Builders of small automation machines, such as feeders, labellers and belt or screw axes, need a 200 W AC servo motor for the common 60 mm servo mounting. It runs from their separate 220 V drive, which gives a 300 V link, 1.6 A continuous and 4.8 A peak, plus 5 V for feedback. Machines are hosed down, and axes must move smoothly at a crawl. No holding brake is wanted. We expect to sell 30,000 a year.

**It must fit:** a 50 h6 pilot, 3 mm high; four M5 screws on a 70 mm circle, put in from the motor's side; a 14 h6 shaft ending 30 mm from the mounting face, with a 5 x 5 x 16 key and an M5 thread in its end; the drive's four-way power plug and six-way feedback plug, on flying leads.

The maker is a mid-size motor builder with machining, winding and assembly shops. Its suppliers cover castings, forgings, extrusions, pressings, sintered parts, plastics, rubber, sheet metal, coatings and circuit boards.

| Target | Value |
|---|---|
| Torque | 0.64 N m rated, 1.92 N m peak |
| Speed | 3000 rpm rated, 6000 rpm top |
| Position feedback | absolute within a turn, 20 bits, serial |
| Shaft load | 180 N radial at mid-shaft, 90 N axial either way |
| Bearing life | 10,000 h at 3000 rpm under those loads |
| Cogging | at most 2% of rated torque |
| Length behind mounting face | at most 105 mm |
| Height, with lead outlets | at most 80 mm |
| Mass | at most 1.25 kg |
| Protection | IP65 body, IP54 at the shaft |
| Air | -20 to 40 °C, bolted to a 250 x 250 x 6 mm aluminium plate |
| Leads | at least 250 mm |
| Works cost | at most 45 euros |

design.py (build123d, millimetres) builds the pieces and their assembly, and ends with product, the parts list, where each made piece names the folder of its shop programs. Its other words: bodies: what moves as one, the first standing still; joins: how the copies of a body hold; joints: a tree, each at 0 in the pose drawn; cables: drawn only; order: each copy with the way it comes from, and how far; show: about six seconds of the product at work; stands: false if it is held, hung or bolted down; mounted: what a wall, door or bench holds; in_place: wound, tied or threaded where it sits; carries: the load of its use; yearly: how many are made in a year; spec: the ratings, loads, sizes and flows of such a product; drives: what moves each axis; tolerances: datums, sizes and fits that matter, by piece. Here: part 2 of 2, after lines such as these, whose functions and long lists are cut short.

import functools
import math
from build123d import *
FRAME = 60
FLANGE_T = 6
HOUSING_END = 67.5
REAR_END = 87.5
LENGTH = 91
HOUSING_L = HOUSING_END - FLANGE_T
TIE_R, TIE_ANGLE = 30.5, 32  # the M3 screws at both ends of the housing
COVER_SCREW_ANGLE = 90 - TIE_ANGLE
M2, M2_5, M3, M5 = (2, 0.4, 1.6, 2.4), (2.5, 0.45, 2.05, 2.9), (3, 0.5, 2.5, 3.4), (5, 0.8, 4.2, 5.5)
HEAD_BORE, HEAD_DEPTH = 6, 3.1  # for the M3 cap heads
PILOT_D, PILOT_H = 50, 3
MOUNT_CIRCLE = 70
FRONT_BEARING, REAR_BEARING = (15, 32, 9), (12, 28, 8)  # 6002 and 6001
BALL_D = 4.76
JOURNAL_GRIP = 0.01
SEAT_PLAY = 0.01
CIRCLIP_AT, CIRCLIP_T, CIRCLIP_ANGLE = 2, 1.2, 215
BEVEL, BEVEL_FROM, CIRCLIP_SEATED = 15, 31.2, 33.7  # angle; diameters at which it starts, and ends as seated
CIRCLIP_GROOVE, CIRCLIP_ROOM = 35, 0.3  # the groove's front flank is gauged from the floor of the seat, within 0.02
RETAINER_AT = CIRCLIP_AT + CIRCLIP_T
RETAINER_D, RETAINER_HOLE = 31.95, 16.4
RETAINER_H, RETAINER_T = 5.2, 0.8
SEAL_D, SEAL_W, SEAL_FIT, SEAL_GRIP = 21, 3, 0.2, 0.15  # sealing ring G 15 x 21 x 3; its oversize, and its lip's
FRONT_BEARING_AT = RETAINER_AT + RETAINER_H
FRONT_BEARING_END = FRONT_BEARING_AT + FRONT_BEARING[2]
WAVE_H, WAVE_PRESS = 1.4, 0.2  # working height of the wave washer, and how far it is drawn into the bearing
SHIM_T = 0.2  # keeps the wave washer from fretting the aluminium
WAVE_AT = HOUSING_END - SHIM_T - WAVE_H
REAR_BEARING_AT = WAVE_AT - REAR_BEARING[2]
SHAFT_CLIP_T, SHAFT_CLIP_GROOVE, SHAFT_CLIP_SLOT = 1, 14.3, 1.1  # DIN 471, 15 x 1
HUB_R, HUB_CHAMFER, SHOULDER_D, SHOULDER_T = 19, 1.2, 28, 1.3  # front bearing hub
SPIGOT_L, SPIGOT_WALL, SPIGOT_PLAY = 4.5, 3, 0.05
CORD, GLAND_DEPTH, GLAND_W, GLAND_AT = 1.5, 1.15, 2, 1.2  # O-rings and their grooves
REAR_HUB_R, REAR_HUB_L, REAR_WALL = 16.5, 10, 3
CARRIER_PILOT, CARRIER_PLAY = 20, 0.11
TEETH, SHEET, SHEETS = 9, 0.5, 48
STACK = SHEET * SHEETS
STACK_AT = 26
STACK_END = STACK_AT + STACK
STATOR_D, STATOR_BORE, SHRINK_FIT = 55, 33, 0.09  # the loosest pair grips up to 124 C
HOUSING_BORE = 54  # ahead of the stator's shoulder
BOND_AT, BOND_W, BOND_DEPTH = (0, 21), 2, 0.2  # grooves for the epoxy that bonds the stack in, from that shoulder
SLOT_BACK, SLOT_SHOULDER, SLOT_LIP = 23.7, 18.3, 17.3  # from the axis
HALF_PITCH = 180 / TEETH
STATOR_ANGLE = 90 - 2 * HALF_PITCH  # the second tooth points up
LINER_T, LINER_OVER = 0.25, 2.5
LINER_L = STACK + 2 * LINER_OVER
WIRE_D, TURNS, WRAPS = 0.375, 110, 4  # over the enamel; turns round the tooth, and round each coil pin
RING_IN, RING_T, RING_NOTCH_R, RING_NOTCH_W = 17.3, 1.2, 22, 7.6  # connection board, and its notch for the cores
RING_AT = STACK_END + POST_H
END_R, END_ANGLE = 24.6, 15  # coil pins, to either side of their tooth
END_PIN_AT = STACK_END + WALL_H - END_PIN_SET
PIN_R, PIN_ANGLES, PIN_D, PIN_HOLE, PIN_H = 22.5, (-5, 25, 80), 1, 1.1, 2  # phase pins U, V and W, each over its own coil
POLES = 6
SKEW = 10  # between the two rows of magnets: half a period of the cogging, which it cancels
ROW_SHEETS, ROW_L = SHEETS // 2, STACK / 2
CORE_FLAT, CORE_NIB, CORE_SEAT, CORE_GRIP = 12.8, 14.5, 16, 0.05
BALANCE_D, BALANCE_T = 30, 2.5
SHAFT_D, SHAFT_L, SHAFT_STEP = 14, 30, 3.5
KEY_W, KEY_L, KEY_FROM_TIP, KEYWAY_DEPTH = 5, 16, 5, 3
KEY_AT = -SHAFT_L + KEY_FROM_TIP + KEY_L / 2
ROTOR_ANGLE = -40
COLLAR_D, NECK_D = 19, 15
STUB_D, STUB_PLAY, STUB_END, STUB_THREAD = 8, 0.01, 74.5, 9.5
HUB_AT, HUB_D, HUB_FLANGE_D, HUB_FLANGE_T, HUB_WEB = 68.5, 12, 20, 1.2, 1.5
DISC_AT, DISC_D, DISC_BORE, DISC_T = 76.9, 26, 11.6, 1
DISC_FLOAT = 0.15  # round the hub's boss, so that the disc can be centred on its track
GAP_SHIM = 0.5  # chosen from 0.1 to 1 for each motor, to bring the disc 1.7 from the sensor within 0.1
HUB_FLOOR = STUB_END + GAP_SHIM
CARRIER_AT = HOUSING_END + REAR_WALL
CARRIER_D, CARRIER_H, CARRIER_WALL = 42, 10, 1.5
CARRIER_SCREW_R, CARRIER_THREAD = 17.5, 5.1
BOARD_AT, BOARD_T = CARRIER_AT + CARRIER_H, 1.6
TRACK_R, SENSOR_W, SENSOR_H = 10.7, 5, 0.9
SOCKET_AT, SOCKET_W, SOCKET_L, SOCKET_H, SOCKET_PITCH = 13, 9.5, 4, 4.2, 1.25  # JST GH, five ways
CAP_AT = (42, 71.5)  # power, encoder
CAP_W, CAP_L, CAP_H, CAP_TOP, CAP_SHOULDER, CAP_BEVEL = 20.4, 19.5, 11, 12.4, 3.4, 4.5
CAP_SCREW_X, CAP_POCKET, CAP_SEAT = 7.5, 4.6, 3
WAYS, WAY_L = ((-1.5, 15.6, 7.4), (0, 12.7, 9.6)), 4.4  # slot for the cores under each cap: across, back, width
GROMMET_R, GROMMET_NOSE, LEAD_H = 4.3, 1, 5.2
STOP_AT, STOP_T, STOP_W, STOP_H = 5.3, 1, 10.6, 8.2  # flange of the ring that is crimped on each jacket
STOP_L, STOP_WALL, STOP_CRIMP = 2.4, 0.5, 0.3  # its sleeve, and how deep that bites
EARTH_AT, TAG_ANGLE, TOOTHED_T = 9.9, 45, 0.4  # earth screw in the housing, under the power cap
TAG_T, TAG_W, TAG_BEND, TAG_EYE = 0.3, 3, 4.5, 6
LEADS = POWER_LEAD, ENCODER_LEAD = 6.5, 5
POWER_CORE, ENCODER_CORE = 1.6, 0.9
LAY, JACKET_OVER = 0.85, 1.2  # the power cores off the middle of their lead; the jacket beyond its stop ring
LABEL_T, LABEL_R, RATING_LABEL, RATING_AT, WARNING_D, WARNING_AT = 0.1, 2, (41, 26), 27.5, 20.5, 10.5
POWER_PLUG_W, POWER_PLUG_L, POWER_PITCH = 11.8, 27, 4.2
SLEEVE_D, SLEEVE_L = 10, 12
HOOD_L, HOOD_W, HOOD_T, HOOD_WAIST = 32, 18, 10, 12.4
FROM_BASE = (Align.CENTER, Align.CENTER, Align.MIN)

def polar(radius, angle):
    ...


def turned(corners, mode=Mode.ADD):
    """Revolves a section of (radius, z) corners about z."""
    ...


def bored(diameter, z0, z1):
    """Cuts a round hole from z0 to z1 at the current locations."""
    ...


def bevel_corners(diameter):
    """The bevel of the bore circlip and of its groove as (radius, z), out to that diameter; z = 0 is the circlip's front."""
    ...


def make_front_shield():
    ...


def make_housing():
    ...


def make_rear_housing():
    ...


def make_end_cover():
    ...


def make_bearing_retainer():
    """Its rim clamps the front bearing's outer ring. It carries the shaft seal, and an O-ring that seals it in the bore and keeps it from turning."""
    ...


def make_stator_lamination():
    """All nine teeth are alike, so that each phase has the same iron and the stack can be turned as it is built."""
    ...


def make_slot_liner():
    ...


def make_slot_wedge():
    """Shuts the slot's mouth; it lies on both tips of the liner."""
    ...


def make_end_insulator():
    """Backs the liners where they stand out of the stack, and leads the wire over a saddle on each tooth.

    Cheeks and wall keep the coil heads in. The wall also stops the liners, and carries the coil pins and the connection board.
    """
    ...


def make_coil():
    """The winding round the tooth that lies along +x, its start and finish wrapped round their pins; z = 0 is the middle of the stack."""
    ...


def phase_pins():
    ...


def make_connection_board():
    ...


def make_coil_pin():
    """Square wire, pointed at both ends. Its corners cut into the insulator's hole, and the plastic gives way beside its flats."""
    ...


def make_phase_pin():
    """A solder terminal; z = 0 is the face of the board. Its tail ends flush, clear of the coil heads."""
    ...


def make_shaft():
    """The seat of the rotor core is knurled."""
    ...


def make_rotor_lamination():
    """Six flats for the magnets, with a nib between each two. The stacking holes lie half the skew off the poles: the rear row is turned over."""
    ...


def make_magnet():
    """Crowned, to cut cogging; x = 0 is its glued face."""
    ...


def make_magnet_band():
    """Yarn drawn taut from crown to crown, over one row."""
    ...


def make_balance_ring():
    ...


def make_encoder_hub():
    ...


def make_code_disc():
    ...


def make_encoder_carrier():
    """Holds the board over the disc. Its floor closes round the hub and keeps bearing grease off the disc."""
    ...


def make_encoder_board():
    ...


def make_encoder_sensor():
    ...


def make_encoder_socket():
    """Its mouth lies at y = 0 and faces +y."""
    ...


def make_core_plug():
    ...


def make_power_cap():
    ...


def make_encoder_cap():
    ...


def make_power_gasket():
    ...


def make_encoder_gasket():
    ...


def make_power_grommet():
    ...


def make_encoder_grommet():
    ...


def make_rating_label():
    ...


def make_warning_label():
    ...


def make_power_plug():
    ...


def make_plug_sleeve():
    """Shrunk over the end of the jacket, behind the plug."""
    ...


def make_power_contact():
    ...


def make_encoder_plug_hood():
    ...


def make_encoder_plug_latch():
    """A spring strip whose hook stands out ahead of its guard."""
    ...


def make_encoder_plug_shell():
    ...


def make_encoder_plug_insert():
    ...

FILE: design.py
# ---------------------------------------------------------------- standard parts

def cap_screw(screw, length):
    """ISO 4762"""
    d = screw[0]
    head, key = {2: (3.8, 1.5), 3: (5.5, 2.5)}[d]
    with BuildPart() as part:
        turned([(0, -length), (d / 2 - 0.3, -length), (d / 2, 0.3 - length), (d / 2, 0), (head / 2, 0),
                (head / 2, 0.9 * d), (head / 2 - 0.1 * d, d), (0, d)])
        with BuildSketch(Plane.XY.offset(d)):
            RegularPolygon(key / 2, 6, major_radius=False)
        extrude(amount=-0.55 * d, mode=Mode.SUBTRACT)
    return part.part


def make_cover_screw():
    """ISO 10642, M2.5 x 8"""
    with BuildPart() as part:
        turned([(0, -8), (1, -8), (1.25, -7.75), (1.25, -1.55), (2.8, 0), (0, 0)])
        with BuildSketch():
            RegularPolygon(0.75, 6, major_radius=False)
        extrude(amount=-1.1, mode=Mode.SUBTRACT)
    return part.part


def inner_ring(bearing, outside):
    bore, across, width = bearing
    with BuildPart() as ring:
        turned([(bore / 2, 0, 0.3), (outside / 2, 0), (outside / 2, width), (bore / 2, width, 0.3)])
        with Locations((0, 0, width / 2)):
            Torus((bore + across) / 4, BALL_D / 2 + 0.02, mode=Mode.SUBTRACT)  # raceway
    return ring.part


def outer_ring(bearing, inside):
    """With its balls and its two seals, which stand back from its faces."""
    bore, outside, width = bearing
    r, land = outside / 2, outside / 2 - 2
    with BuildPart() as ring:
        turned([(inside / 2, 0.3), (land, 0.3), (land, 0), (r, 0, 0.3), (r, width, 0.3), (land, width),
                (land, width - 0.3), (inside / 2, width - 0.3),
                (inside / 2, width - 1), (land - 0.3, width - 1), (land - 0.3, 1), (inside / 2, 1)])
        with Locations((0, 0, width / 2)):
            Torus((bore + outside) / 4, BALL_D / 2)  # the row of balls in its cage
    return ring.part


def make_bore_circlip():
    """Sprung into its groove, bevel to the front; the gap lies at -y."""
    outer, lug, back, hole, gap = CIRCLIP_SEATED / 2, 4.6, 3.2, 2, 9
    reach, across = outer - lug + hole, gap / 2 + hole
    turn = math.asin(across / reach)
    with BuildPart() as ring:
        with BuildSketch() as flat:
            Circle(outer + back)
            with Locations((0, -0.2 * back)):
                Circle(outer - 0.8 * back, mode=Mode.SUBTRACT)
            with Locations(Rot(0, 0, math.degrees(turn))), Locations((-gap / 4, -outer)):
                Rectangle(2 * hole + gap / 2, 2 * lug)
            mirror(about=Plane.YZ)
            Circle(outer, mode=Mode.INTERSECT)
            Rectangle(gap, 2 * outer, align=(Align.CENTER, Align.MAX), mode=Mode.SUBTRACT)
            fillet(flat.vertices(), 0.2 * back)
            with Locations([(side * across, -reach * math.cos(turn)) for side in (-1, 1)]):
                Circle(hole / 2, mode=Mode.SUBTRACT)
        extrude(amount=CIRCLIP_T)
        turned([*bevel_corners(CIRCLIP_GROOVE), (CIRCLIP_GROOVE / 2, 0)], Mode.SUBTRACT)
    return ring.part


def make_shaft_seal():
    """A rubber-covered steel ring; its lip leans forward onto the shaft, against what comes from outside."""
    lip, rim = FRONT_BEARING[0] / 2 - SEAL_GRIP, (SEAL_D + SEAL_FIT) / 2
    with BuildPart() as seal:
        turned([(rim - 0.3, 0), (rim, 0.4), (rim, SEAL_W - 0.2), (rim - 0.2, SEAL_W), (lip + 1.1, SEAL_W), (lip + 1, 2), (lip, 0.7),
                (lip + 0.4, 0.2), (lip + 0.8, 0.5), (lip + 1.7, 2), (rim - 1, 2), (rim - 0.9, 0)])
    return seal.part


def make_shaft_circlip():
    """DIN 471, sprung into its groove."""
    inner, lug, back, hole, wide, gap = SHAFT_CLIP_GROOVE / 2, 3.6, 2.2, 1.7, 3.4, 3.3
    across = gap / 2 + wide / 2
    with BuildPart() as ring:
        with BuildSketch() as flat:
            with Locations((0, 0.2 * back)):
                Circle(inner + 0.8 * back)
            with Locations((-across, -0.6 * inner), (across, -0.6 * inner)):
                Rectangle(wide, inner + lug, align=(Align.CENTER, Align.MAX))
            Circle(inner + lug, mode=Mode.INTERSECT)
            Circle(inner, mode=Mode.SUBTRACT)
            Rectangle(gap, inner + 2 * lug, align=(Align.CENTER, Align.MAX), mode=Mode.SUBTRACT)
            fillet(flat.vertices(), 0.15 * back)
            down = math.sqrt((inner + lug - hole) ** 2 - across**2)
            with Locations((-across, -down), (across, -down)):
                Circle(hole / 2, mode=Mode.SUBTRACT)
        extrude(amount=SHAFT_CLIP_T)
    return ring.part


def make_wave_washer():
    """Three waves, pressed down from a free height of 3.4."""
    t = 0.3
    wave = (WAVE_H + WAVE_PRESS - t) / 2
    rims = [Edge.make_spline([(*polar(d / 2, a), wave + wave * math.cos(math.radians(3 * a))) for a in range(0, 360, 10)], periodic=True)
            for d in (23, 27.6)]
    with BuildPart() as washer:
        extrude(Face.make_surface_from_curves(*rims), amount=t, dir=(0, 0, 1))
    return washer.part


def plain_ring(bore, outside, length):
    with BuildPart() as ring:
        Cylinder(outside / 2, length, align=FROM_BASE)
        bored(bore, 0, length)
    return ring.part


def make_shim():
    """DIN 988, 20 x 28, near the middle of its outside's tolerance."""
    return plain_ring(20, 27.8, SHIM_T)


def make_gap_shim():
    """DIN 988, 4 x 8, near the middle of its outside's tolerance."""
    return plain_ring(4, 7.85, GAP_SHIM)


def stop_ring(lead):
    """As crimped: its sleeve is swaged into the jacket. z = 0 is the front of its flange, which cannot turn in the cap."""
    r, neck = lead / 2, lead / 2 - STOP_CRIMP
    with BuildPart() as ring:
        with BuildSketch():
            RectangleRounded(STOP_W, STOP_H, 0.8)
            Circle(r, mode=Mode.SUBTRACT)
        extrude(amount=STOP_T)
        bore = [(r, 0), (neck, -0.6), (neck, 0.4 - STOP_L), (r, -STOP_L)]
        turned(bore + [(x + STOP_WALL, z) for x, z in bore[::-1]])
    return ring.part


def make_toothed_washer():
    """DIN 6798 A, pressed flat."""
    with BuildPart() as washer:
        add(plain_ring(3.2, 6, TOOTHED_T))
        with PolarLocations(3, 9):
            Box(1.4, 0.3, 3 * TOOTHED_T, mode=Mode.SUBTRACT)
    return washer.part


def make_earth_screw():
    """ISO 7380, M3 x 4"""
    with BuildPart() as part:
        turned([(0, -4), (1.15, -4), (1.5, -3.65), (1.5, 0), (2.85, 0), (2.85, 0.25), (2.4, 1.1, 2), (1.15, 1.65), (0, 1.65)])
        with BuildSketch(Plane.XY.offset(1.65)):
            RegularPolygon(0.99, 6, major_radius=False)
        extrude(amount=-1.04, mode=Mode.SUBTRACT)
    return part.part


def make_key():
    with BuildPart() as key:
        with BuildSketch():
            SlotOverall(KEY_L, KEY_W)
        extrude(amount=KEY_W)
        chamfer(key.faces().sort_by(Axis.Z)[0].edges() + key.faces().sort_by(Axis.Z)[-1].edges(), 0.3)
    return key.part


def make_earth_tag():
    """Its tail stands up at +x."""
    with BuildPart() as tag:
        with BuildSketch():
            Circle(2.75)
            Rectangle(TAG_BEND, TAG_W, align=(Align.MIN, Align.CENTER))
            Circle(1.6, mode=Mode.SUBTRACT)
        extrude(amount=TAG_T)
        with BuildSketch(Plane.YZ.offset(TAG_BEND)):
            Rectangle(TAG_W, TAG_EYE, align=(Align.CENTER, Align.MIN))
            with Locations((0, TAG_EYE)):
                Circle(TAG_W / 2)
                Circle(0.7, mode=Mode.SUBTRACT)
        extrude(amount=TAG_T / 2, both=True)
    return tag.part


def o_ring(bore):
    with BuildPart() as ring:
        Torus((bore + CORD) / 2, CORD / 2)
    return ring.part


# ---------------------------------------------------------------- places

MOTOR = Plane(origin=(0, 0, FRAME / 2), x_dir=(-1, 0, 0), z_dir=(0, 1, 0)).location
STATOR = MOTOR * Rot(0, 0, STATOR_ANGLE)
ROTOR = MOTOR * Rot(0, 0, ROTOR_ANGLE)
OUTLETS = [Pos(0, start, FRAME) for start in CAP_AT]
POWER_PLUG = Pos(-47.5, -26, 8.4) * Rot(0, 0, 70) * Rot(0, -9, 0) * Rot(52, 0, 0)
ENCODER_PLUG = Pos(-69.7, -15, 8.2) * Rot(0, 0, 63) * Rot(0, -3, 0) * Rot(24, 0, 0)
FLIP = Rot(180, 0, 0)
STOP = Pos(0, STOP_AT, LEAD_H) * Rot(-90, 0, 0)
EARTH = OUTLETS[0] * Pos(0, EARTH_AT) * Rot(0, 0, TAG_ANGLE)
ROWS = [ROTOR * Pos(0, 0, STACK_AT) * Rot(0, 0, -SKEW / 2), ROTOR * Pos(0, 0, STACK_END) * Rot(0, 0, SKEW / 2) * FLIP]
SOCKET = MOTOR * Pos(0, SOCKET_AT, BOARD_AT + BOARD_T)


def at(z):
    return Pos(0, 0, z)


def around(count, radius=0, start=0):
    return [Rot(0, 0, start + 360 * k / count) * Pos(radius, 0) for k in range(count)]


def copies(places, piece):
    return [place * piece for place in places]


if __name__ == "__main__":
    assembly = Compound(children=[
        MOTOR * at(FLANGE_T) * make_housing(),  # Housing-1
        MOTOR * make_front_shield(),  # Front shield-1
        MOTOR * at(HOUSING_END) * make_rear_housing(),  # Rear housing-1
        MOTOR * at(REAR_END) * make_end_cover(),  # End cover-1
        *copies([STATOR * at(STACK_AT + k * SHEET) for k in range(SHEETS)], make_stator_lamination()),  # Stator lamination
        *copies([STATOR * p * at(STACK_AT - LINER_OVER) for p in around(TEETH, 0, HALF_PITCH)], make_slot_liner()),  # Slot liner
        *copies([STATOR * p * at(STACK_AT - LINER_OVER) for p in around(TEETH, 0, HALF_PITCH)], make_slot_wedge()),  # Slot wedge
        *copies([STATOR * at(STACK_AT) * FLIP, STATOR * at(STACK_END)], make_end_insulator()),  # End insulator
        *copies([STATOR * p * at(STACK_AT + STACK / 2) for p in around(TEETH)], make_coil()),  # Stator coil
        *copies([STATOR * p * Pos(*polar(END_R, side * END_ANGLE), END_PIN_AT) for p in around(TEETH) for side in (-1, 1)], make_coil_pin()),  # Coil pin
        STATOR * at(RING_AT) * make_connection_board(),  # Connection board-1
        *copies([STATOR * Pos(x, y, RING_AT + RING_T) for x, y in phase_pins()], make_phase_pin()),  # Phase pin
        ROTOR * make_shaft(),  # Shaft-1
        ROTOR * Pos(SHAFT_D / 2 - KEYWAY_DEPTH, 0, KEY_AT) * Rot(0, 90, 0) * make_key(),  # Key-1
        *copies([row * at(k * SHEET) for row, way in zip(ROWS, (1, -1)) for k in range(ROW_SHEETS)[::way]], make_rotor_lamination()),  # Rotor lamination
        *copies([ROTOR * at(STACK_AT - BALANCE_T), ROTOR * at(STACK_END)], make_balance_ring()),  # Balance ring
        *copies([row * p for row in ROWS for p in around(POLES, CORE_FLAT)], make_magnet()),  # Rotor magnet
        *copies(ROWS, make_magnet_band()),  # Magnet band
        MOTOR * at(FRONT_BEARING_AT) * inner_ring(FRONT_BEARING, 20.4),  # Front bearing inner ring-1
        MOTOR * at(FRONT_BEARING_AT) * outer_ring(FRONT_BEARING, 21),  # Front bearing outer ring-1
        MOTOR * at(REAR_BEARING_AT) * inner_ring(REAR_BEARING, 17.1),  # Rear bearing inner ring-1
        MOTOR * at(REAR_BEARING_AT) * outer_ring(REAR_BEARING, 17.7),  # Rear bearing outer ring-1
        MOTOR * at(WAVE_AT - WAVE_PRESS) * make_wave_washer(),  # Wave washer-1
        MOTOR * at(HOUSING_END - SHIM_T) * make_shim(),  # Shim ring-1
        ROTOR * at(FRONT_BEARING_AT - SHAFT_CLIP_T) * make_shaft_circlip(),  # Shaft circlip-1
        MOTOR * at(RETAINER_AT) * make_bearing_retainer(),  # Bearing retainer-1
        MOTOR * at(RETAINER_AT + RETAINER_T) * make_shaft_seal(),  # Shaft seal-1
        MOTOR * at(RETAINER_AT + GLAND_AT + GLAND_W / 2) * o_ring(29.5),  # Retainer O-ring-1
        MOTOR * at(CIRCLIP_AT) * Rot(0, 0, CIRCLIP_ANGLE + 90) * make_bore_circlip(),  # Bore circlip-1
        MOTOR * at(FLANGE_T + GLAND_AT + GLAND_W / 2) * o_ring(51.5),  # Front O-ring-1
        MOTOR * at(HOUSING_END - GLAND_AT - GLAND_W / 2) * o_ring(52.5),  # Rear O-ring-1
        MOTOR * at(REAR_END + GLAND_DEPTH / 2) * o_ring(51.5),  # Cover O-ring-1
        *copies([MOTOR * p * at(HEAD_DEPTH) * FLIP for p in around(4, TIE_R, TIE_ANGLE)], cap_screw(M3, 10)),  # Front screw, thread lock
        *copies([MOTOR * p * at(REAR_END - HEAD_DEPTH) for p in around(4, TIE_R, TIE_ANGLE)], cap_screw(M3, 25)),  # Rear screw, thread lock
        *copies([MOTOR * p * at(LENGTH - 0.05) for p in around(4, TIE_R, COVER_SCREW_ANGLE)], make_cover_screw()),  # Cover screw, thread lock
        EARTH * make_toothed_washer(),  # Earth washer-1
        EARTH * at(TOOTHED_T) * make_earth_tag(),  # Earth tag-1
        EARTH * at(TOOTHED_T + TAG_T) * make_earth_screw(),  # Earth screw-1
        MOTOR * at(CARRIER_AT) * make_encoder_carrier(),  # Encoder carrier-1
        ROTOR * at(STUB_END) * make_gap_shim(),  # Gap shim-1
        ROTOR * at(HUB_AT) * make_encoder_hub(),  # Encoder hub-1
        ROTOR * at(DISC_AT) * make_code_disc(),  # Encoder disc-1
        ROTOR * at(HUB_FLOOR + HUB_WEB) * cap_screw(M3, 10),  # Hub screw, thread lock-1
        MOTOR * at(BOARD_AT) * make_encoder_board(),  # Encoder board-1
        MOTOR * Pos(0, -TRACK_R, BOARD_AT) * make_encoder_sensor(),  # Encoder sensor-1
        SOCKET * make_encoder_socket(),  # Encoder socket-1
        SOCKET * make_core_plug(),  # Core plug-1
        *copies([MOTOR * p * at(BOARD_AT + BOARD_T) for p in around(2, CARRIER_SCREW_R)], cap_screw(M2, 16)),  # Encoder screw, thread lock
        OUTLETS[0] * make_power_gasket(),  # Power gasket-1
        OUTLETS[1] * make_encoder_gasket(),  # Encoder gasket-1
        OUTLETS[0] * make_power_cap(),  # Power outlet cap-1
        OUTLETS[1] * make_encoder_cap(),  # Encoder outlet cap-1
        OUTLETS[0] * make_power_grommet(),  # Power grommet-1
        OUTLETS[1] * make_encoder_grommet(),  # Encoder grommet-1
        OUTLETS[0] * STOP * stop_ring(POWER_LEAD),  # Power stop ring-1
        OUTLETS[1] * STOP * stop_ring(ENCODER_LEAD),  # Encoder stop ring-1
        *copies([o * Pos(side * CAP_SCREW_X, CAP_L / 2, CAP_SEAT) for o in OUTLETS for side in (-1, 1)], cap_screw(M2, 6)),  # Outlet screw, thread lock
        Plane.YZ.location * Pos(RATING_AT, FRAME / 2, FRAME / 2) * make_rating_label(),  # Rating label-1
        Pos(0, WARNING_AT, FRAME) * make_warning_label(),  # Warning label-1
        POWER_PLUG * make_power_plug(),  # Power plug-1
        *copies([POWER_PLUG * Pos(0, y * POWER_PITCH / 2, z * POWER_PITCH / 2) for y in (-1, 1) for z in (-1, 1)], make_power_contact()),  # Power plug contact
        POWER_PLUG * Pos(POWER_PLUG_L, 0) * make_plug_sleeve(),  # Plug sleeve-1
        ENCODER_PLUG * make_encoder_plug_hood(),  # Encoder plug hood-1
        ENCODER_PLUG * make_encoder_plug_shell(),  # Encoder plug shell-1
        ENCODER_PLUG * make_encoder_plug_insert(),  # Encoder plug insert-1
        *copies([ENCODER_PLUG, ENCODER_PLUG * FLIP], make_encoder_plug_latch()),  # Encoder plug latch
    ])


# ---------------------------------------------------------------- product

AHEAD, BEHIND, UP, DOWN = [0, -1, 0], [0, 1, 0], [0, 0, 1], [0, 0, -1]
FRONT_SCREW, REAR_SCREW, COVER_SCREW = "Front screw, thread lock", "Rear screw, thread lock", "Cover screw, thread lock"
HUB_SCREW, ENCODER_SCREW, OUTLET_SCREW = "Hub screw, thread lock", "Encoder screw, thread lock", "Outlet screw, thread lock"
BLACK, RUBBER = "#1b1b1c paint", "black rubber"


def named(piece, count, first=1):
    return [f"{piece}-{k}" for k in range(first, first + count)]


def point(place, *xyz):
    return [round(v, 2) for v in (place * Pos(*xyz)).position]


def heading(place, *xyz):
    return [round(v, 3) for v in ((place * Pos(*xyz)).position - place.position).normalized()]


def cable(d, finish, points):
    """points: (place, direction), or a place alone where the cable just passes."""
    places, through = [Vector(p[0] if len(p) == 2 else p) for p in points], []
    for k, (p, here) in enumerate(zip(points, places)):
        way = Vector(p[1]) if len(p) == 2 else (places[k + 1] - here).normalized() + (here - places[k - 1]).normalized()
        through.append(["stator", list(here), [round(v, 3) for v in way.normalized()]])
    return {"d": d, "finish": finish, "through": through}


def jacket_end(outlet, x=0, z=0):
    return point(OUTLETS[outlet], x, STOP_AT + STOP_T + JACKET_OVER, LEAD_H + z)


def lead(outlet, d, finish, plug, way):
    """From the jacket's end under the cap, out through the grommet and along its way to the back of its plug."""
    nose = point(OUTLETS[outlet], 0, -GROMMET_NOSE, LEAD_H)
    return cable(d, finish, [(jacket_end(outlet), AHEAD), (nose, AHEAD), *way, (point(plug, 0, 0, 0), heading(plug, -1, 0, 0))])


def power_core(colour, start, way, rest):
    """From the jacket over the earth screw, down through the slot and the board's notch, then on behind the board."""
    x, slot = WAYS[0][0] + way * (POWER_CORE + 0.1), CAP_AT[0] + WAYS[0][1]
    bend = (x, slot - 2.5, FRAME + LEAD_H - 1 + start[1] / 2)
    notch = (x + 0.3, slot + 1.1, FRAME - 5.2)
    return cable(POWER_CORE, f"{colour} plastic", [(jacket_end(0, *start), BEHIND), bend, ([x, slot, FRAME - 1.5], DOWN), notch, *rest])


def encoder_core(colour, way):
    x, level = way * SOCKET_PITCH, BOARD_AT + BOARD_T + SOCKET_H / 2
    start = polar(1.3, 90 - 72 * way)
    return cable(ENCODER_CORE, f"{colour} plastic",
                 [(jacket_end(1, *start), BEHIND), ([x, level, FRAME - 1], DOWN), ([x, level, FRAME / 2 + SOCKET_AT + 2.5], DOWN)])


CORE_LEVEL = RING_AT + RING_T + PIN_H / 2
PINS = [point(STATOR, x, y, CORE_LEVEL) for x, y in phase_pins()]
BEARING_RINGS = {side: [f"{side} bearing inner ring-1", f"{side} bearing outer ring-1"] for side in ("Front", "Rear")}
STATOR_SHEETS, ROTOR_SHEETS = named("Stator lamination", SHEETS), named("Rotor lamination", SHEETS)
COILS, LINERS, WEDGES = named("Stator coil", TEETH), named("Slot liner", TEETH), named("Slot wedge", TEETH)
COIL_PINS, MAGNETS, BANDS = named("Coil pin", 2 * TEETH), named("Rotor magnet", 2 * POLES), named("Magnet band", 2)
BONDED_SHEETS = [sheet for k, sheet in enumerate(STATOR_SHEETS) if any(0 <= k * SHEET - start < BOND_W for start in BOND_AT)]
POWER_UNIT = "four-way power plug H66L6-04P with tinned pins, 600 V 9 A"
ENCODER_UNIT = "six-way shielded encoder plug SC-06, IEEE 1394 pattern"


def made(folder, material, finish, **more):
    return {"folder": folder, "material": material, "finish": finish, **more}


def bought(name, material, finish, grams, **more):
    return {"bought": name, "material": material, "finish": finish, "grams": grams, **more}


def fit(diameter, z, size, **more):
    return {"at": [diameter / 2, 0, z], "size": size, **more}


def level(radius, z, within):
    return {"at": [radius, 0, z], "place": within}


def drawing(face, *features):
    """Datum A is the face that the piece seats on, datum B the first of its fits."""
    return {"general": "ISO 2768-mK", "datums": [face, features[0]["at"]], "features": list(features)}


def put(names, way, travel):
    return {"put": [names] if isinstance(names, str) else names, "from": way, "travel": travel}


def stacked(sheets):
    """Sheets are stacked on the pins of a jig and baked into one pack."""
    return [{"put": sheets[:1]}, *[put(sheet, BEHIND, 5) for sheet in sheets[1:]]]


def cap_on(lead, first_screw):
    """Grommet and stop ring come on the lead."""
    return [put(f"{lead} grommet-1", UP, 15), put(f"{lead} stop ring-1", UP, 15), put(f"{lead} outlet cap-1", UP, 15),
            put(named(OUTLET_SCREW, 2, first_screw), UP, 15)]


product = {
    "name": "AC servo motor, 60 mm frame, 200 W",
    "yearly": 30000,
    "pieces": {
        "Housing": made("housing", "aluminium 6063-T6", BLACK),
        "Front shield": made("front_shield", "aluminium A380", "aluminium"),
        "Rear housing": made("rear_housing", "aluminium A380", BLACK),
        "End cover": made("end_cover", "aluminium A380", BLACK),
        "Stator lamination": made("stator_lamination", "electrical steel M400-50A", "steel"),
        "Slot liner": made("slot_liner", "PET", "white plastic", flexible=True),  # a class F polyester laminate
        "Slot wedge": bought(f"slot wedge profile 6.3 x 0.8, epoxy glass, class F, cut to {LINER_L:g}", "epoxy glass", "#c9c48a plastic", 0.22),
        "End insulator": made("end_insulator", "PPS-GF40", "#e6dcc0 plastic"),  # bears the class F winding, and is V0 by nature
        "Stator coil": bought(f"enamelled copper winding wire 0.335 mm, class F, {TURNS} turns, 1.8 ohms", "copper", "copper", 7.3),
        "Coil pin": bought("bobbin terminal pin 0.6 square x 7.5, 5 A", "brass, tinned", "tinned", 0.023),
        "Connection board": made("connection_board", "FR4", "green"),
        "Phase pin": bought("solder terminal pin 1 mm, 8 A", "brass, tinned", "tinned", 0.04),
        "Shaft": made("shaft", "steel C45", "bright steel"),
        "Key": bought("parallel key DIN6885 A 5 x 5 x 16, steel C45", "steel C45", "bright steel", 2.93),
        "Rotor lamination": made("rotor_lamination", "electrical steel M400-50A", "steel"),
        "Balance ring": made("balance_ring", "brass C360", "brass"),
        "Rotor magnet": bought("sintered NdFeB loaf magnet N42SH 11.5 x 3 x 12, poles alternating", "neodymium", "nickel", 2.65),
        "Magnet band": bought("aramid yarn in epoxy, wound 0.2 thick", "aramid fibre", "#d8b640 plastic", 0.33),
        # Both bearings are ordered as 2RZ C3: two non-contact seals, clearance for their k5 journals, polyurea grease for -40 to 150 C
        "Front bearing inner ring": {"bought": "BEARING 6002"},
        "Front bearing outer ring": {"bought": "BEARING 6002"},
        "Rear bearing inner ring": {"bought": "BEARING 6001"},
        "Rear bearing outer ring": {"bought": "BEARING 6001"},
        "Wave washer": bought("wave spring washer for bearing 6001, 27.6 x 23 x 0.3, 40 N", "spring steel",
                              "bright steel", 0.431, flexible=True),
        "Shim ring": bought("shim ring 20 x 28 x 0.2, steel, DIN 988", "steel strip, cold rolled", "steel", 0.474),
        "Shaft circlip": bought("shaft circlip DIN 471 15 x 1, groove 14.3 x 1.1", "spring steel", "blackened spring steel", 0.718),
        "Bearing retainer": made("bearing_retainer", "free-cutting steel 11SMnPb30", "zinc steel"),
        "Shaft seal": bought("rotary shaft seal G 15 x 21 x 3, single lip, steel-reinforced NBR, 10 m/s", "rubber NBR", RUBBER, 1.3),
        "Bore circlip": bought("bevelled bore circlip 32 x 1.2, 15 degrees, for rigid end-play take-up", "spring steel",
                               "blackened spring steel", 2.1),
        "Retainer O-ring": {"bought": "ORING 29.5x1.5"},
        "Front O-ring": {"bought": "ORING 51.5x1.5"},
        "Rear O-ring": {"bought": "ORING 52.5x1.5"},
        "Cover O-ring": {"bought": "ORING 51.5x1.5"},
        FRONT_SCREW: {"bought": "ISO4762 M3x10", "finish": "blackened steel"},
        REAR_SCREW: {"bought": "ISO4762 M3x25", "finish": "blackened steel"},
        COVER_SCREW: {"bought": "ISO10642 M2.5x8", "finish": "blackened steel"},
        "Earth washer": bought("serrated lock washer DIN 6798 A, M3, 3.2 x 6 x 0.4", "spring steel", "zinc steel", 0.06),
        "Earth tag": bought("solder tag M3, tail bent up 90 deg", "brass, tinned", "tinned", 0.105),
        "Earth screw": {"bought": "ISO7380 M3x4", "finish": "zinc steel"},
        "Encoder carrier": made("encoder_carrier", "PPS-GF40", "#d9cbb8 plastic"),
        "Gap shim": bought(f"shim ring 4 x 8 x {GAP_SHIM}, steel, DIN 988", "steel strip, cold rolled", "steel", 0.14),
        "Encoder hub": made("encoder_hub", "brass C360", "brass"),
        "Encoder disc": bought("absolute encoder code disc, chromium on glass, 26 x 11.6 x 1", "glass", "chrome", 1.06),
        HUB_SCREW: {"bought": "ISO4762 M3x10"},
        "Encoder board": made("encoder_board", "FR4", "green"),
        "Encoder sensor": bought("reflective optical absolute encoder chip with its own light source, 20 bit, QFN 5 x 5, 3.3 V 30 mA",
                                 "epoxy and glass", "black plastic", 0.07),
        "Encoder socket": bought("board socket JST GH SM05B-GHS-TB, five ways, 1 A", "PA9T", "#eee6d2 plastic", 0.2),
        "Core plug": bought("wire plug JST GH GHR-05V-S, five ways, keyed, 1 A", "PBT", "white plastic", 0.15),
        ENCODER_SCREW: {"bought": "ISO4762 M2x16"},
        "Power gasket": made("power_gasket", "rubber NBR", RUBBER),
        "Encoder gasket": made("encoder_gasket", "rubber NBR", RUBBER),
        "Power outlet cap": made("power_cap", "PA6-GF30 V0", "#1b1b1c plastic"),
        "Encoder outlet cap": made("encoder_cap", "PA6-GF30 V0", "#1b1b1c plastic"),
        "Power grommet": made("power_grommet", "rubber NBR", RUBBER),
        "Encoder grommet": made("encoder_grommet", "rubber NBR", RUBBER),
        "Power stop ring": bought("crimp flange for cable hoods, for a 6.5 jacket", "brass, tinned", "tinned", 0.65),
        "Encoder stop ring": bought("crimp flange for cable hoods, for a 5 jacket", "brass, tinned", "tinned", 0.73),
        OUTLET_SCREW: {"bought": "ISO4762 M2x6", "finish": "blackened steel"},  # the compound also seals the housing's two through holes
        "Rating label": made("rating_label", "PET", "#c9ccd4 plastic"),
        "Warning label": made("warning_label", "PET", "#d8322a plastic"),
        "Power plug": bought(POWER_UNIT, "PA66", "#dfe4e0 plastic", 2.8),
        "Power plug contact": bought(POWER_UNIT, "brass, tinned", "tinned", 0.3),
        "Plug sleeve": bought("heat-shrink tubing 12 mm, with adhesive", "polyolefin", "black plastic", 0.4),
        "Encoder plug hood": bought(ENCODER_UNIT, "PBT", "#9a9ea6 plastic", 9),
        "Encoder plug shell": bought(ENCODER_UNIT, "brass, plated", "gold", 0.7),
        "Encoder plug insert": bought(ENCODER_UNIT, "PBT", "black plastic", 0.7),
        "Encoder plug latch": bought(ENCODER_UNIT, "stainless spring steel 301", "bright steel", 0.06),
    },
    "bodies": {
        "stator": ["Housing-1"],
        "rotor": ["Shaft-1", "Key-1", *ROTOR_SHEETS, *named("Balance ring", 2), *MAGNETS, *BANDS,
                  "Front bearing inner ring-1", "Rear bearing inner ring-1",
                  "Shaft circlip-1", "Gap shim-1", "Encoder hub-1", "Encoder disc-1", f"{HUB_SCREW}-1"],
    },
    "joins": [
        # Bonding varnish on the strip is baked in the stack. The stator is shrunk in, wet with a class F epoxy that cures in the grooves.
        *[[a, b, "glue"] for sheets in (STATOR_SHEETS, ROTOR_SHEETS) for a, b in zip(sheets, sheets[1:])],
        *[[sheet, "Housing-1", "glue" if sheet in BONDED_SHEETS else "press"] for sheet in STATOR_SHEETS],
        *[[copy, "Shaft-1", "press"]
          for copy in (*ROTOR_SHEETS, *named("Balance ring", 2), "Key-1", "Front bearing inner ring-1", "Rear bearing inner ring-1")],
        ["End insulator-1", STATOR_SHEETS[0], "glue"], ["End insulator-2", STATOR_SHEETS[-1], "glue"],
        ["Connection board-1", "End insulator-2", "glue"],  # impregnating varnish
        *[[coil, insulator, "glue"] for coil in COILS for insulator in named("End insulator", 2)],
        *[[liner, coil, "glue"] for liner, coil in zip(LINERS, COILS)],
        *[[wedge, liner, "glue"] for wedge, liner in zip(WEDGES, LINERS)],
        *[[pin, "End insulator-2", "press"] for pin in COIL_PINS], *[[COILS[k // 2], pin, "solder"] for k, pin in enumerate(COIL_PINS)],
        *[[pin, "Connection board-1", "solder"] for pin in (*COIL_PINS, *named("Phase pin", 3))],
        *[[magnet, ROTOR_SHEETS[k // POLES * ROW_SHEETS + ROW_SHEETS // 2], "glue"] for k, magnet in enumerate(MAGNETS)],
        *[[BANDS[k // POLES], magnet, "glue"] for k, magnet in enumerate(MAGNETS)],
        ["Shaft circlip-1", "Shaft-1", "snap"], ["Bore circlip-1", "Front shield-1", "snap"],
        ["Shaft seal-1", "Bearing retainer-1", "press"], ["Encoder disc-1", "Encoder hub-1", "glue"],
        ["Encoder sensor-1", "Encoder board-1", "solder"], ["Encoder socket-1", "Encoder board-1", "solder"],
        ["Core plug-1", "Encoder socket-1", "snap"],
        ["Rating label-1", "Housing-1", "glue"], ["Warning label-1", "Housing-1", "glue"],
    ],
    "joints": [{"name": "shaft", "type": "hinge", "on": "stator", "moves": "rotor", "at": point(MOTOR, 0, 0, 0), "axis": AHEAD}],
    "drives": [{"joint": "shaft", "by": [COILS[0], MAGNETS[0]], "rated": 0.64, "peak": 1.92, "speed": 6000 * 6, "brake": False}],

    # Supply, both from the separate drive:
    #   300 V link, three phases, 1.6 A rated and 4.8 A peak: power plug 1 U, 2 V, 3 W, power lead, phase pins,
    #     connection board, three coils a phase in star
    #   protective earth: power plug 4, power lead, earth tag on the housing
    #   5 V, 0.1 A: encoder plug 1 and 2, encoder lead, core plug, encoder board; position goes back as RS-485 on 5 and 6;
    #     the shield ends on the frame, through one of the board's screws
    #   No brake, fan or thermistor; fuse, overload trip and emergency stop are the drive's.
    # The power cores lie beside the winding: 0.5 mm2 in ETFE, 150 C, 600 V. Both jackets and the encoder's cores are PVC for 105 C.
    "cables": [
        lead(0, POWER_LEAD, "black plastic", POWER_PLUG * Pos(POWER_PLUG_L, 0), [
            (-5.5, 26, 68), (-16.5, 18, 66), (-27.5, 17, 58.5), (-38.5, 26.5, 43), (-46.5, 38.5, 26.5),
            (-64, 62, 10), (-79.5, 91, 4), (-75.5, 110, 3.5), (-58, 120, 3.5), (-40, 113.5, 3.5),
            (-33, 96.5, 3.5), (-35.5, 62.5, 6.5),
            (-34, 23, 16), (point(POWER_PLUG, POWER_PLUG_L + SLEEVE_L, 0, 0), heading(POWER_PLUG, -1, 0, 0))]),
        lead(1, ENCODER_LEAD, "#26282b plastic", ENCODER_PLUG * Pos(HOOD_L, 0), [
            (0, 51, 77.5), (-4.5, 32.5, 80), (-13.5, 24.5, 72.5), (-29, 28.5, 59), (-43, 29, 50), (-52, 21.5, 43), (-64, 14, 41.5),
            (-71, 9, 33.5), (-72, 9.5, 16), (-69.5, 21.5, 5), (-75, 46.5, 5), (-73, 59, 18), (-60, 59, 40.5), (-53, 69.5, 51),
            (-51.5, 86.5, 49), (-60, 102, 37.5), (-61.5, 106.5, 18), (-59.5, 93, 4.5), (-54.5, 72.5, 3.5), (-45.5, 39, 12.5)]),
        power_core("yellow", (-LAY, LAY), 0, [(-1.5, CORE_LEVEL, 52.2), (-5.5, CORE_LEVEL, 48.6), (-12, CORE_LEVEL, 46.2), (PINS[0], [-1, 0, -0.1])]),
        power_core("red", (-LAY, -LAY), -1, [(-3.3, CORE_LEVEL - 0.2, 53), (Vector(PINS[1]) + (1, 0.2, -0.5), [-0.6, 0.1, -0.8])]),
        power_core("black", (LAY, -LAY), 1, [(3.2, CORE_LEVEL, 52.2), (9, CORE_LEVEL, 49.8), (PINS[2], [0.9, 0, -0.4])]),
        # The earth core stays under the cap. Its loop makes it the last to go taut.
        cable(POWER_CORE, "green plastic", [
            (jacket_end(0, LAY, LAY), BEHIND), *[point(OUTLETS[0], *p) for p in ((0.3, 10, 7.3), (-1.5, 12.5, 7.8), (-1, 14.8, 7.2), (1.5, 15.5, 6.6))],
            (point(EARTH, TAG_BEND + TAG_T / 2 + POWER_CORE / 2, 0, TOOTHED_T + TAG_EYE), heading(EARTH, 0, -1, 0))]),
        *[encoder_core(colour, way) for way, colour in enumerate(("red", "black", "yellow", "green", "grey"), -2)],
    ],
    "order": [
        {"group": "stator", "steps": [
            *stacked(STATOR_SHEETS), put(LINERS, BEHIND, 35), put("End insulator-1", AHEAD, 10), put("End insulator-2", BEHIND, 10),
            put(COIL_PINS, BEHIND, 10), {"put": COILS, "in_place": "wound"},  # the winder wraps each end on its pin, where it is dip-soldered
            put(WEDGES, BEHIND, 40), put("Connection board-1", BEHIND, 10), put(named("Phase pin", 3), BEHIND, 10)]},
        {"put": ["Housing-1"]}, put("@stator", BEHIND, 55),  # a mandrel in the slot openings turns the board's notch to the top
        put("Power gasket-1", UP, 10), put("Earth washer-1", UP, 10), put("Earth tag-1", UP, 10), put("Earth screw-1", UP, 12),
        *cap_on("Power", 1),
        {"group": "rotor", "steps": [
            {"put": ["Shaft-1"]}, put("Balance ring-1", BEHIND, 60),
            {"group": "core", "steps": stacked(ROTOR_SHEETS)}, put("@core", BEHIND, 55), put("Balance ring-2", BEHIND, 35),
            *[put(magnet, heading(place, 1, 0, 0), 10) for magnet, place in zip(MAGNETS, (row * p for row in ROWS for p in around(POLES)))],
            *[{"put": [band], "in_place": "wound"} for band in BANDS],  # the rotor is then balanced by drilling its rings
            put(BEARING_RINGS["Rear"], BEHIND, 25),
            {"group": "front", "steps": [{"put": ["Front shield-1"]}, put("Front O-ring-1", BEHIND, 15),
                                         put(BEARING_RINGS["Front"], AHEAD, 25)]}, put("@front", AHEAD, 55),
            put("Shaft circlip-1", AHEAD, 40),
            {"group": "seal", "steps": [{"put": ["Bearing retainer-1"]}, put("Shaft seal-1", BEHIND, 8), put("Retainer O-ring-1", AHEAD, 8)]},
            put("@seal", AHEAD, 40), put("Bore circlip-1", AHEAD, 40)]},
        put("@rotor", AHEAD, 80), put(named(FRONT_SCREW, 4), AHEAD, 15),
        {"group": "rear", "steps": [
            {"put": ["Rear housing-1"]}, put("Rear O-ring-1", AHEAD, 15), put("Shim ring-1", AHEAD, 15), put("Wave washer-1", AHEAD, 15)]},
        put("@rear", BEHIND, 25), put(named(REAR_SCREW, 4), BEHIND, 30),
        put("Encoder carrier-1", BEHIND, 25),
        # The gap shim is chosen by the depth from the carrier's rim to the shaft's end.
        {"group": "hub", "steps": [{"put": ["Encoder hub-1"]}, put("Gap shim-1", AHEAD, 10)]},
        put("@hub", BEHIND, 25), put(f"{HUB_SCREW}-1", BEHIND, 25),
        # The shaft turns in its own bearings under a camera; the disc is nudged until its track runs true within 0.003, an arc minute,
        # and its glue is then cured by UV light. What error is left is measured against a master, and stored on the board.
        put("Encoder disc-1", BEHIND, 15),
        {"group": "board", "steps": [{"put": ["Encoder board-1"]}, put("Encoder sensor-1", AHEAD, 5), put("Encoder socket-1", BEHIND, 5)]},
        put("@board", BEHIND, 15), put(named(ENCODER_SCREW, 2), BEHIND, 25),
        {"put": ["Core plug-1"], "path": [[0, 0, 4], [0, 12, 0]]}, put("Encoder gasket-1", UP, 10),  # the plug passes the slot before the gasket is in
        {"group": "cover", "steps": [{"put": ["End cover-1"]}, put("Cover O-ring-1", AHEAD, 5)]},
        put("@cover", BEHIND, 10), put(named(COVER_SCREW, 4), BEHIND, 12), *cap_on("Encoder", 3),
        put("Key-1", heading(ROTOR, 1, 0, 0), 8), put("Rating label-1", [1, 0, 0], 5), put("Warning label-1", UP, 5),
        # The leads are bought with these plugs on
        put("Plug sleeve-1", AHEAD, 30), put(["Power plug-1", *named("Power plug contact", 4)], AHEAD, 30),
        put(["Encoder plug hood-1", "Encoder plug shell-1", "Encoder plug insert-1", *named("Encoder plug latch", 2)], [-1, 0, 0], 30),
    ],
    "show": [{"move": {"shaft": 180}, "seconds": 0.8}, {"move": {"shaft": 270}, "seconds": 0.5}, {"move": {"shaft": 90}, "seconds": 0.7},
             {"move": {"shaft": 1530}, "seconds": 2.5, "steady": True}, {"move": {"shaft": 1080}, "seconds": 1.5}],
    "tolerances": {
        "Housing": drawing([FRAME / 2 - 1, 0, 0], fit(HOUSING_BORE, SPIGOT_L, "JS7", ra=1.6),
                           fit(STATOR_D, HOUSING_L - SPIGOT_L, "JS6", position=0.02, ra=1.6), level(FRAME / 2 - 1, HOUSING_L, 0.05)),
        "Front shield": drawing([FRAME / 2 - 1, 0, FLANGE_T], fit(HOUSING_BORE - SPIGOT_PLAY, FLANGE_T + GLAND_AT / 2, "js7"),
                                fit(PILOT_D, -PILOT_H / 2, "h6", position=0.04, ra=0.8),
                                fit(FRONT_BEARING[1] + SEAT_PLAY, FRONT_BEARING_END - 2, "JS7", position=0.03, ra=0.8),
                                level(SHOULDER_D / 2 + 1, FRONT_BEARING_END, 0.05)),
        "Bearing retainer": drawing([SHOULDER_D / 2 + 1, 0, RETAINER_H], fit(RETAINER_D, RETAINER_H - 1, "js8"),
                                    fit(SEAL_D, RETAINER_T + 1, "H8", position=0.04), level(SHOULDER_D / 2, 0, 0.02)),
        "Rear housing": drawing([FRAME / 2 - 1, 0, 0], fit(STATOR_D - SPIGOT_PLAY, -GLAND_AT / 2, "js7"),
                                fit(REAR_BEARING[1] + SEAT_PLAY, -REAR_HUB_L / 2, "JS7", position=0.02, ra=0.8),
                                fit(CARRIER_PILOT, REAR_WALL / 2, "H8", position=0.03), level(CARRIER_PILOT / 2 + 3, REAR_WALL, 0.05)),
        "Encoder carrier": drawing([CARRIER_PILOT / 2 + 3, 0, 0], fit(CARRIER_PILOT - CARRIER_PLAY, -1, "js12"),
                                   level(CARRIER_SCREW_R - 2, CARRIER_H, 0.1)),
        "Stator lamination": drawing([SLOT_BACK, 0, 0], fit(STATOR_D + SHRINK_FIT, SHEET / 2, "js7")),  # asks for a carbide die
        "Shaft": drawing([COLLAR_D / 2 - 1, 0, FRONT_BEARING_END],
                         fit(FRONT_BEARING[0] + JOURNAL_GRIP, FRONT_BEARING_END - 2, "h5", ra=0.4),
                         fit(REAR_BEARING[0] + JOURNAL_GRIP, REAR_BEARING_AT + 2, "h5", position=0.01, ra=0.4),
                         fit(SHAFT_D, -SHAFT_STEP - 2, "h6", position=0.02, ra=0.8),
                         fit(STUB_D - STUB_PLAY, STUB_END - 2, "js5", position=0.01, ra=0.4), level(STUB_D / 2 - 1, STUB_END, 0.05)),
        "Encoder hub": drawing([STUB_D / 2 - 1, 0, HUB_FLOOR - HUB_AT], fit(STUB_D, 2, "JS6", ra=0.8),
                               fit(DISC_BORE - 2 * DISC_FLOAT, DISC_AT - HUB_AT + DISC_T / 2, "js9", position=0.03),
                               level(HUB_FLANGE_D / 2 - 1, DISC_AT - HUB_AT, 0.02)),
    },
    "stands": False,
    "mounted": ["Front shield-1"],
    "carries": [{"on": ["Shaft-1"], "newtons": 180}, {"on": ["Shaft-1"], "newtons": 90, "way": BEHIND}],
    "spec": {"size": [None, None, FRAME + CAP_H], "grams": 1100, "volts": 220, "watts": 200, "ip": 65, "rpm": 6000, "celsius": [-20, 40],
             "mates": [["Front shield-1", f"PCD {MOUNT_CIRCLE}"], ["Shaft-1", "M5"]],
             "loads": [{"joint": "shaft", "newton_metres": 1.92},
                       {"on": "Shaft-1", "newtons": 180, "way": DOWN, "at": point(MOTOR, 0, 0, -SHAFT_L / 2)}]},
}
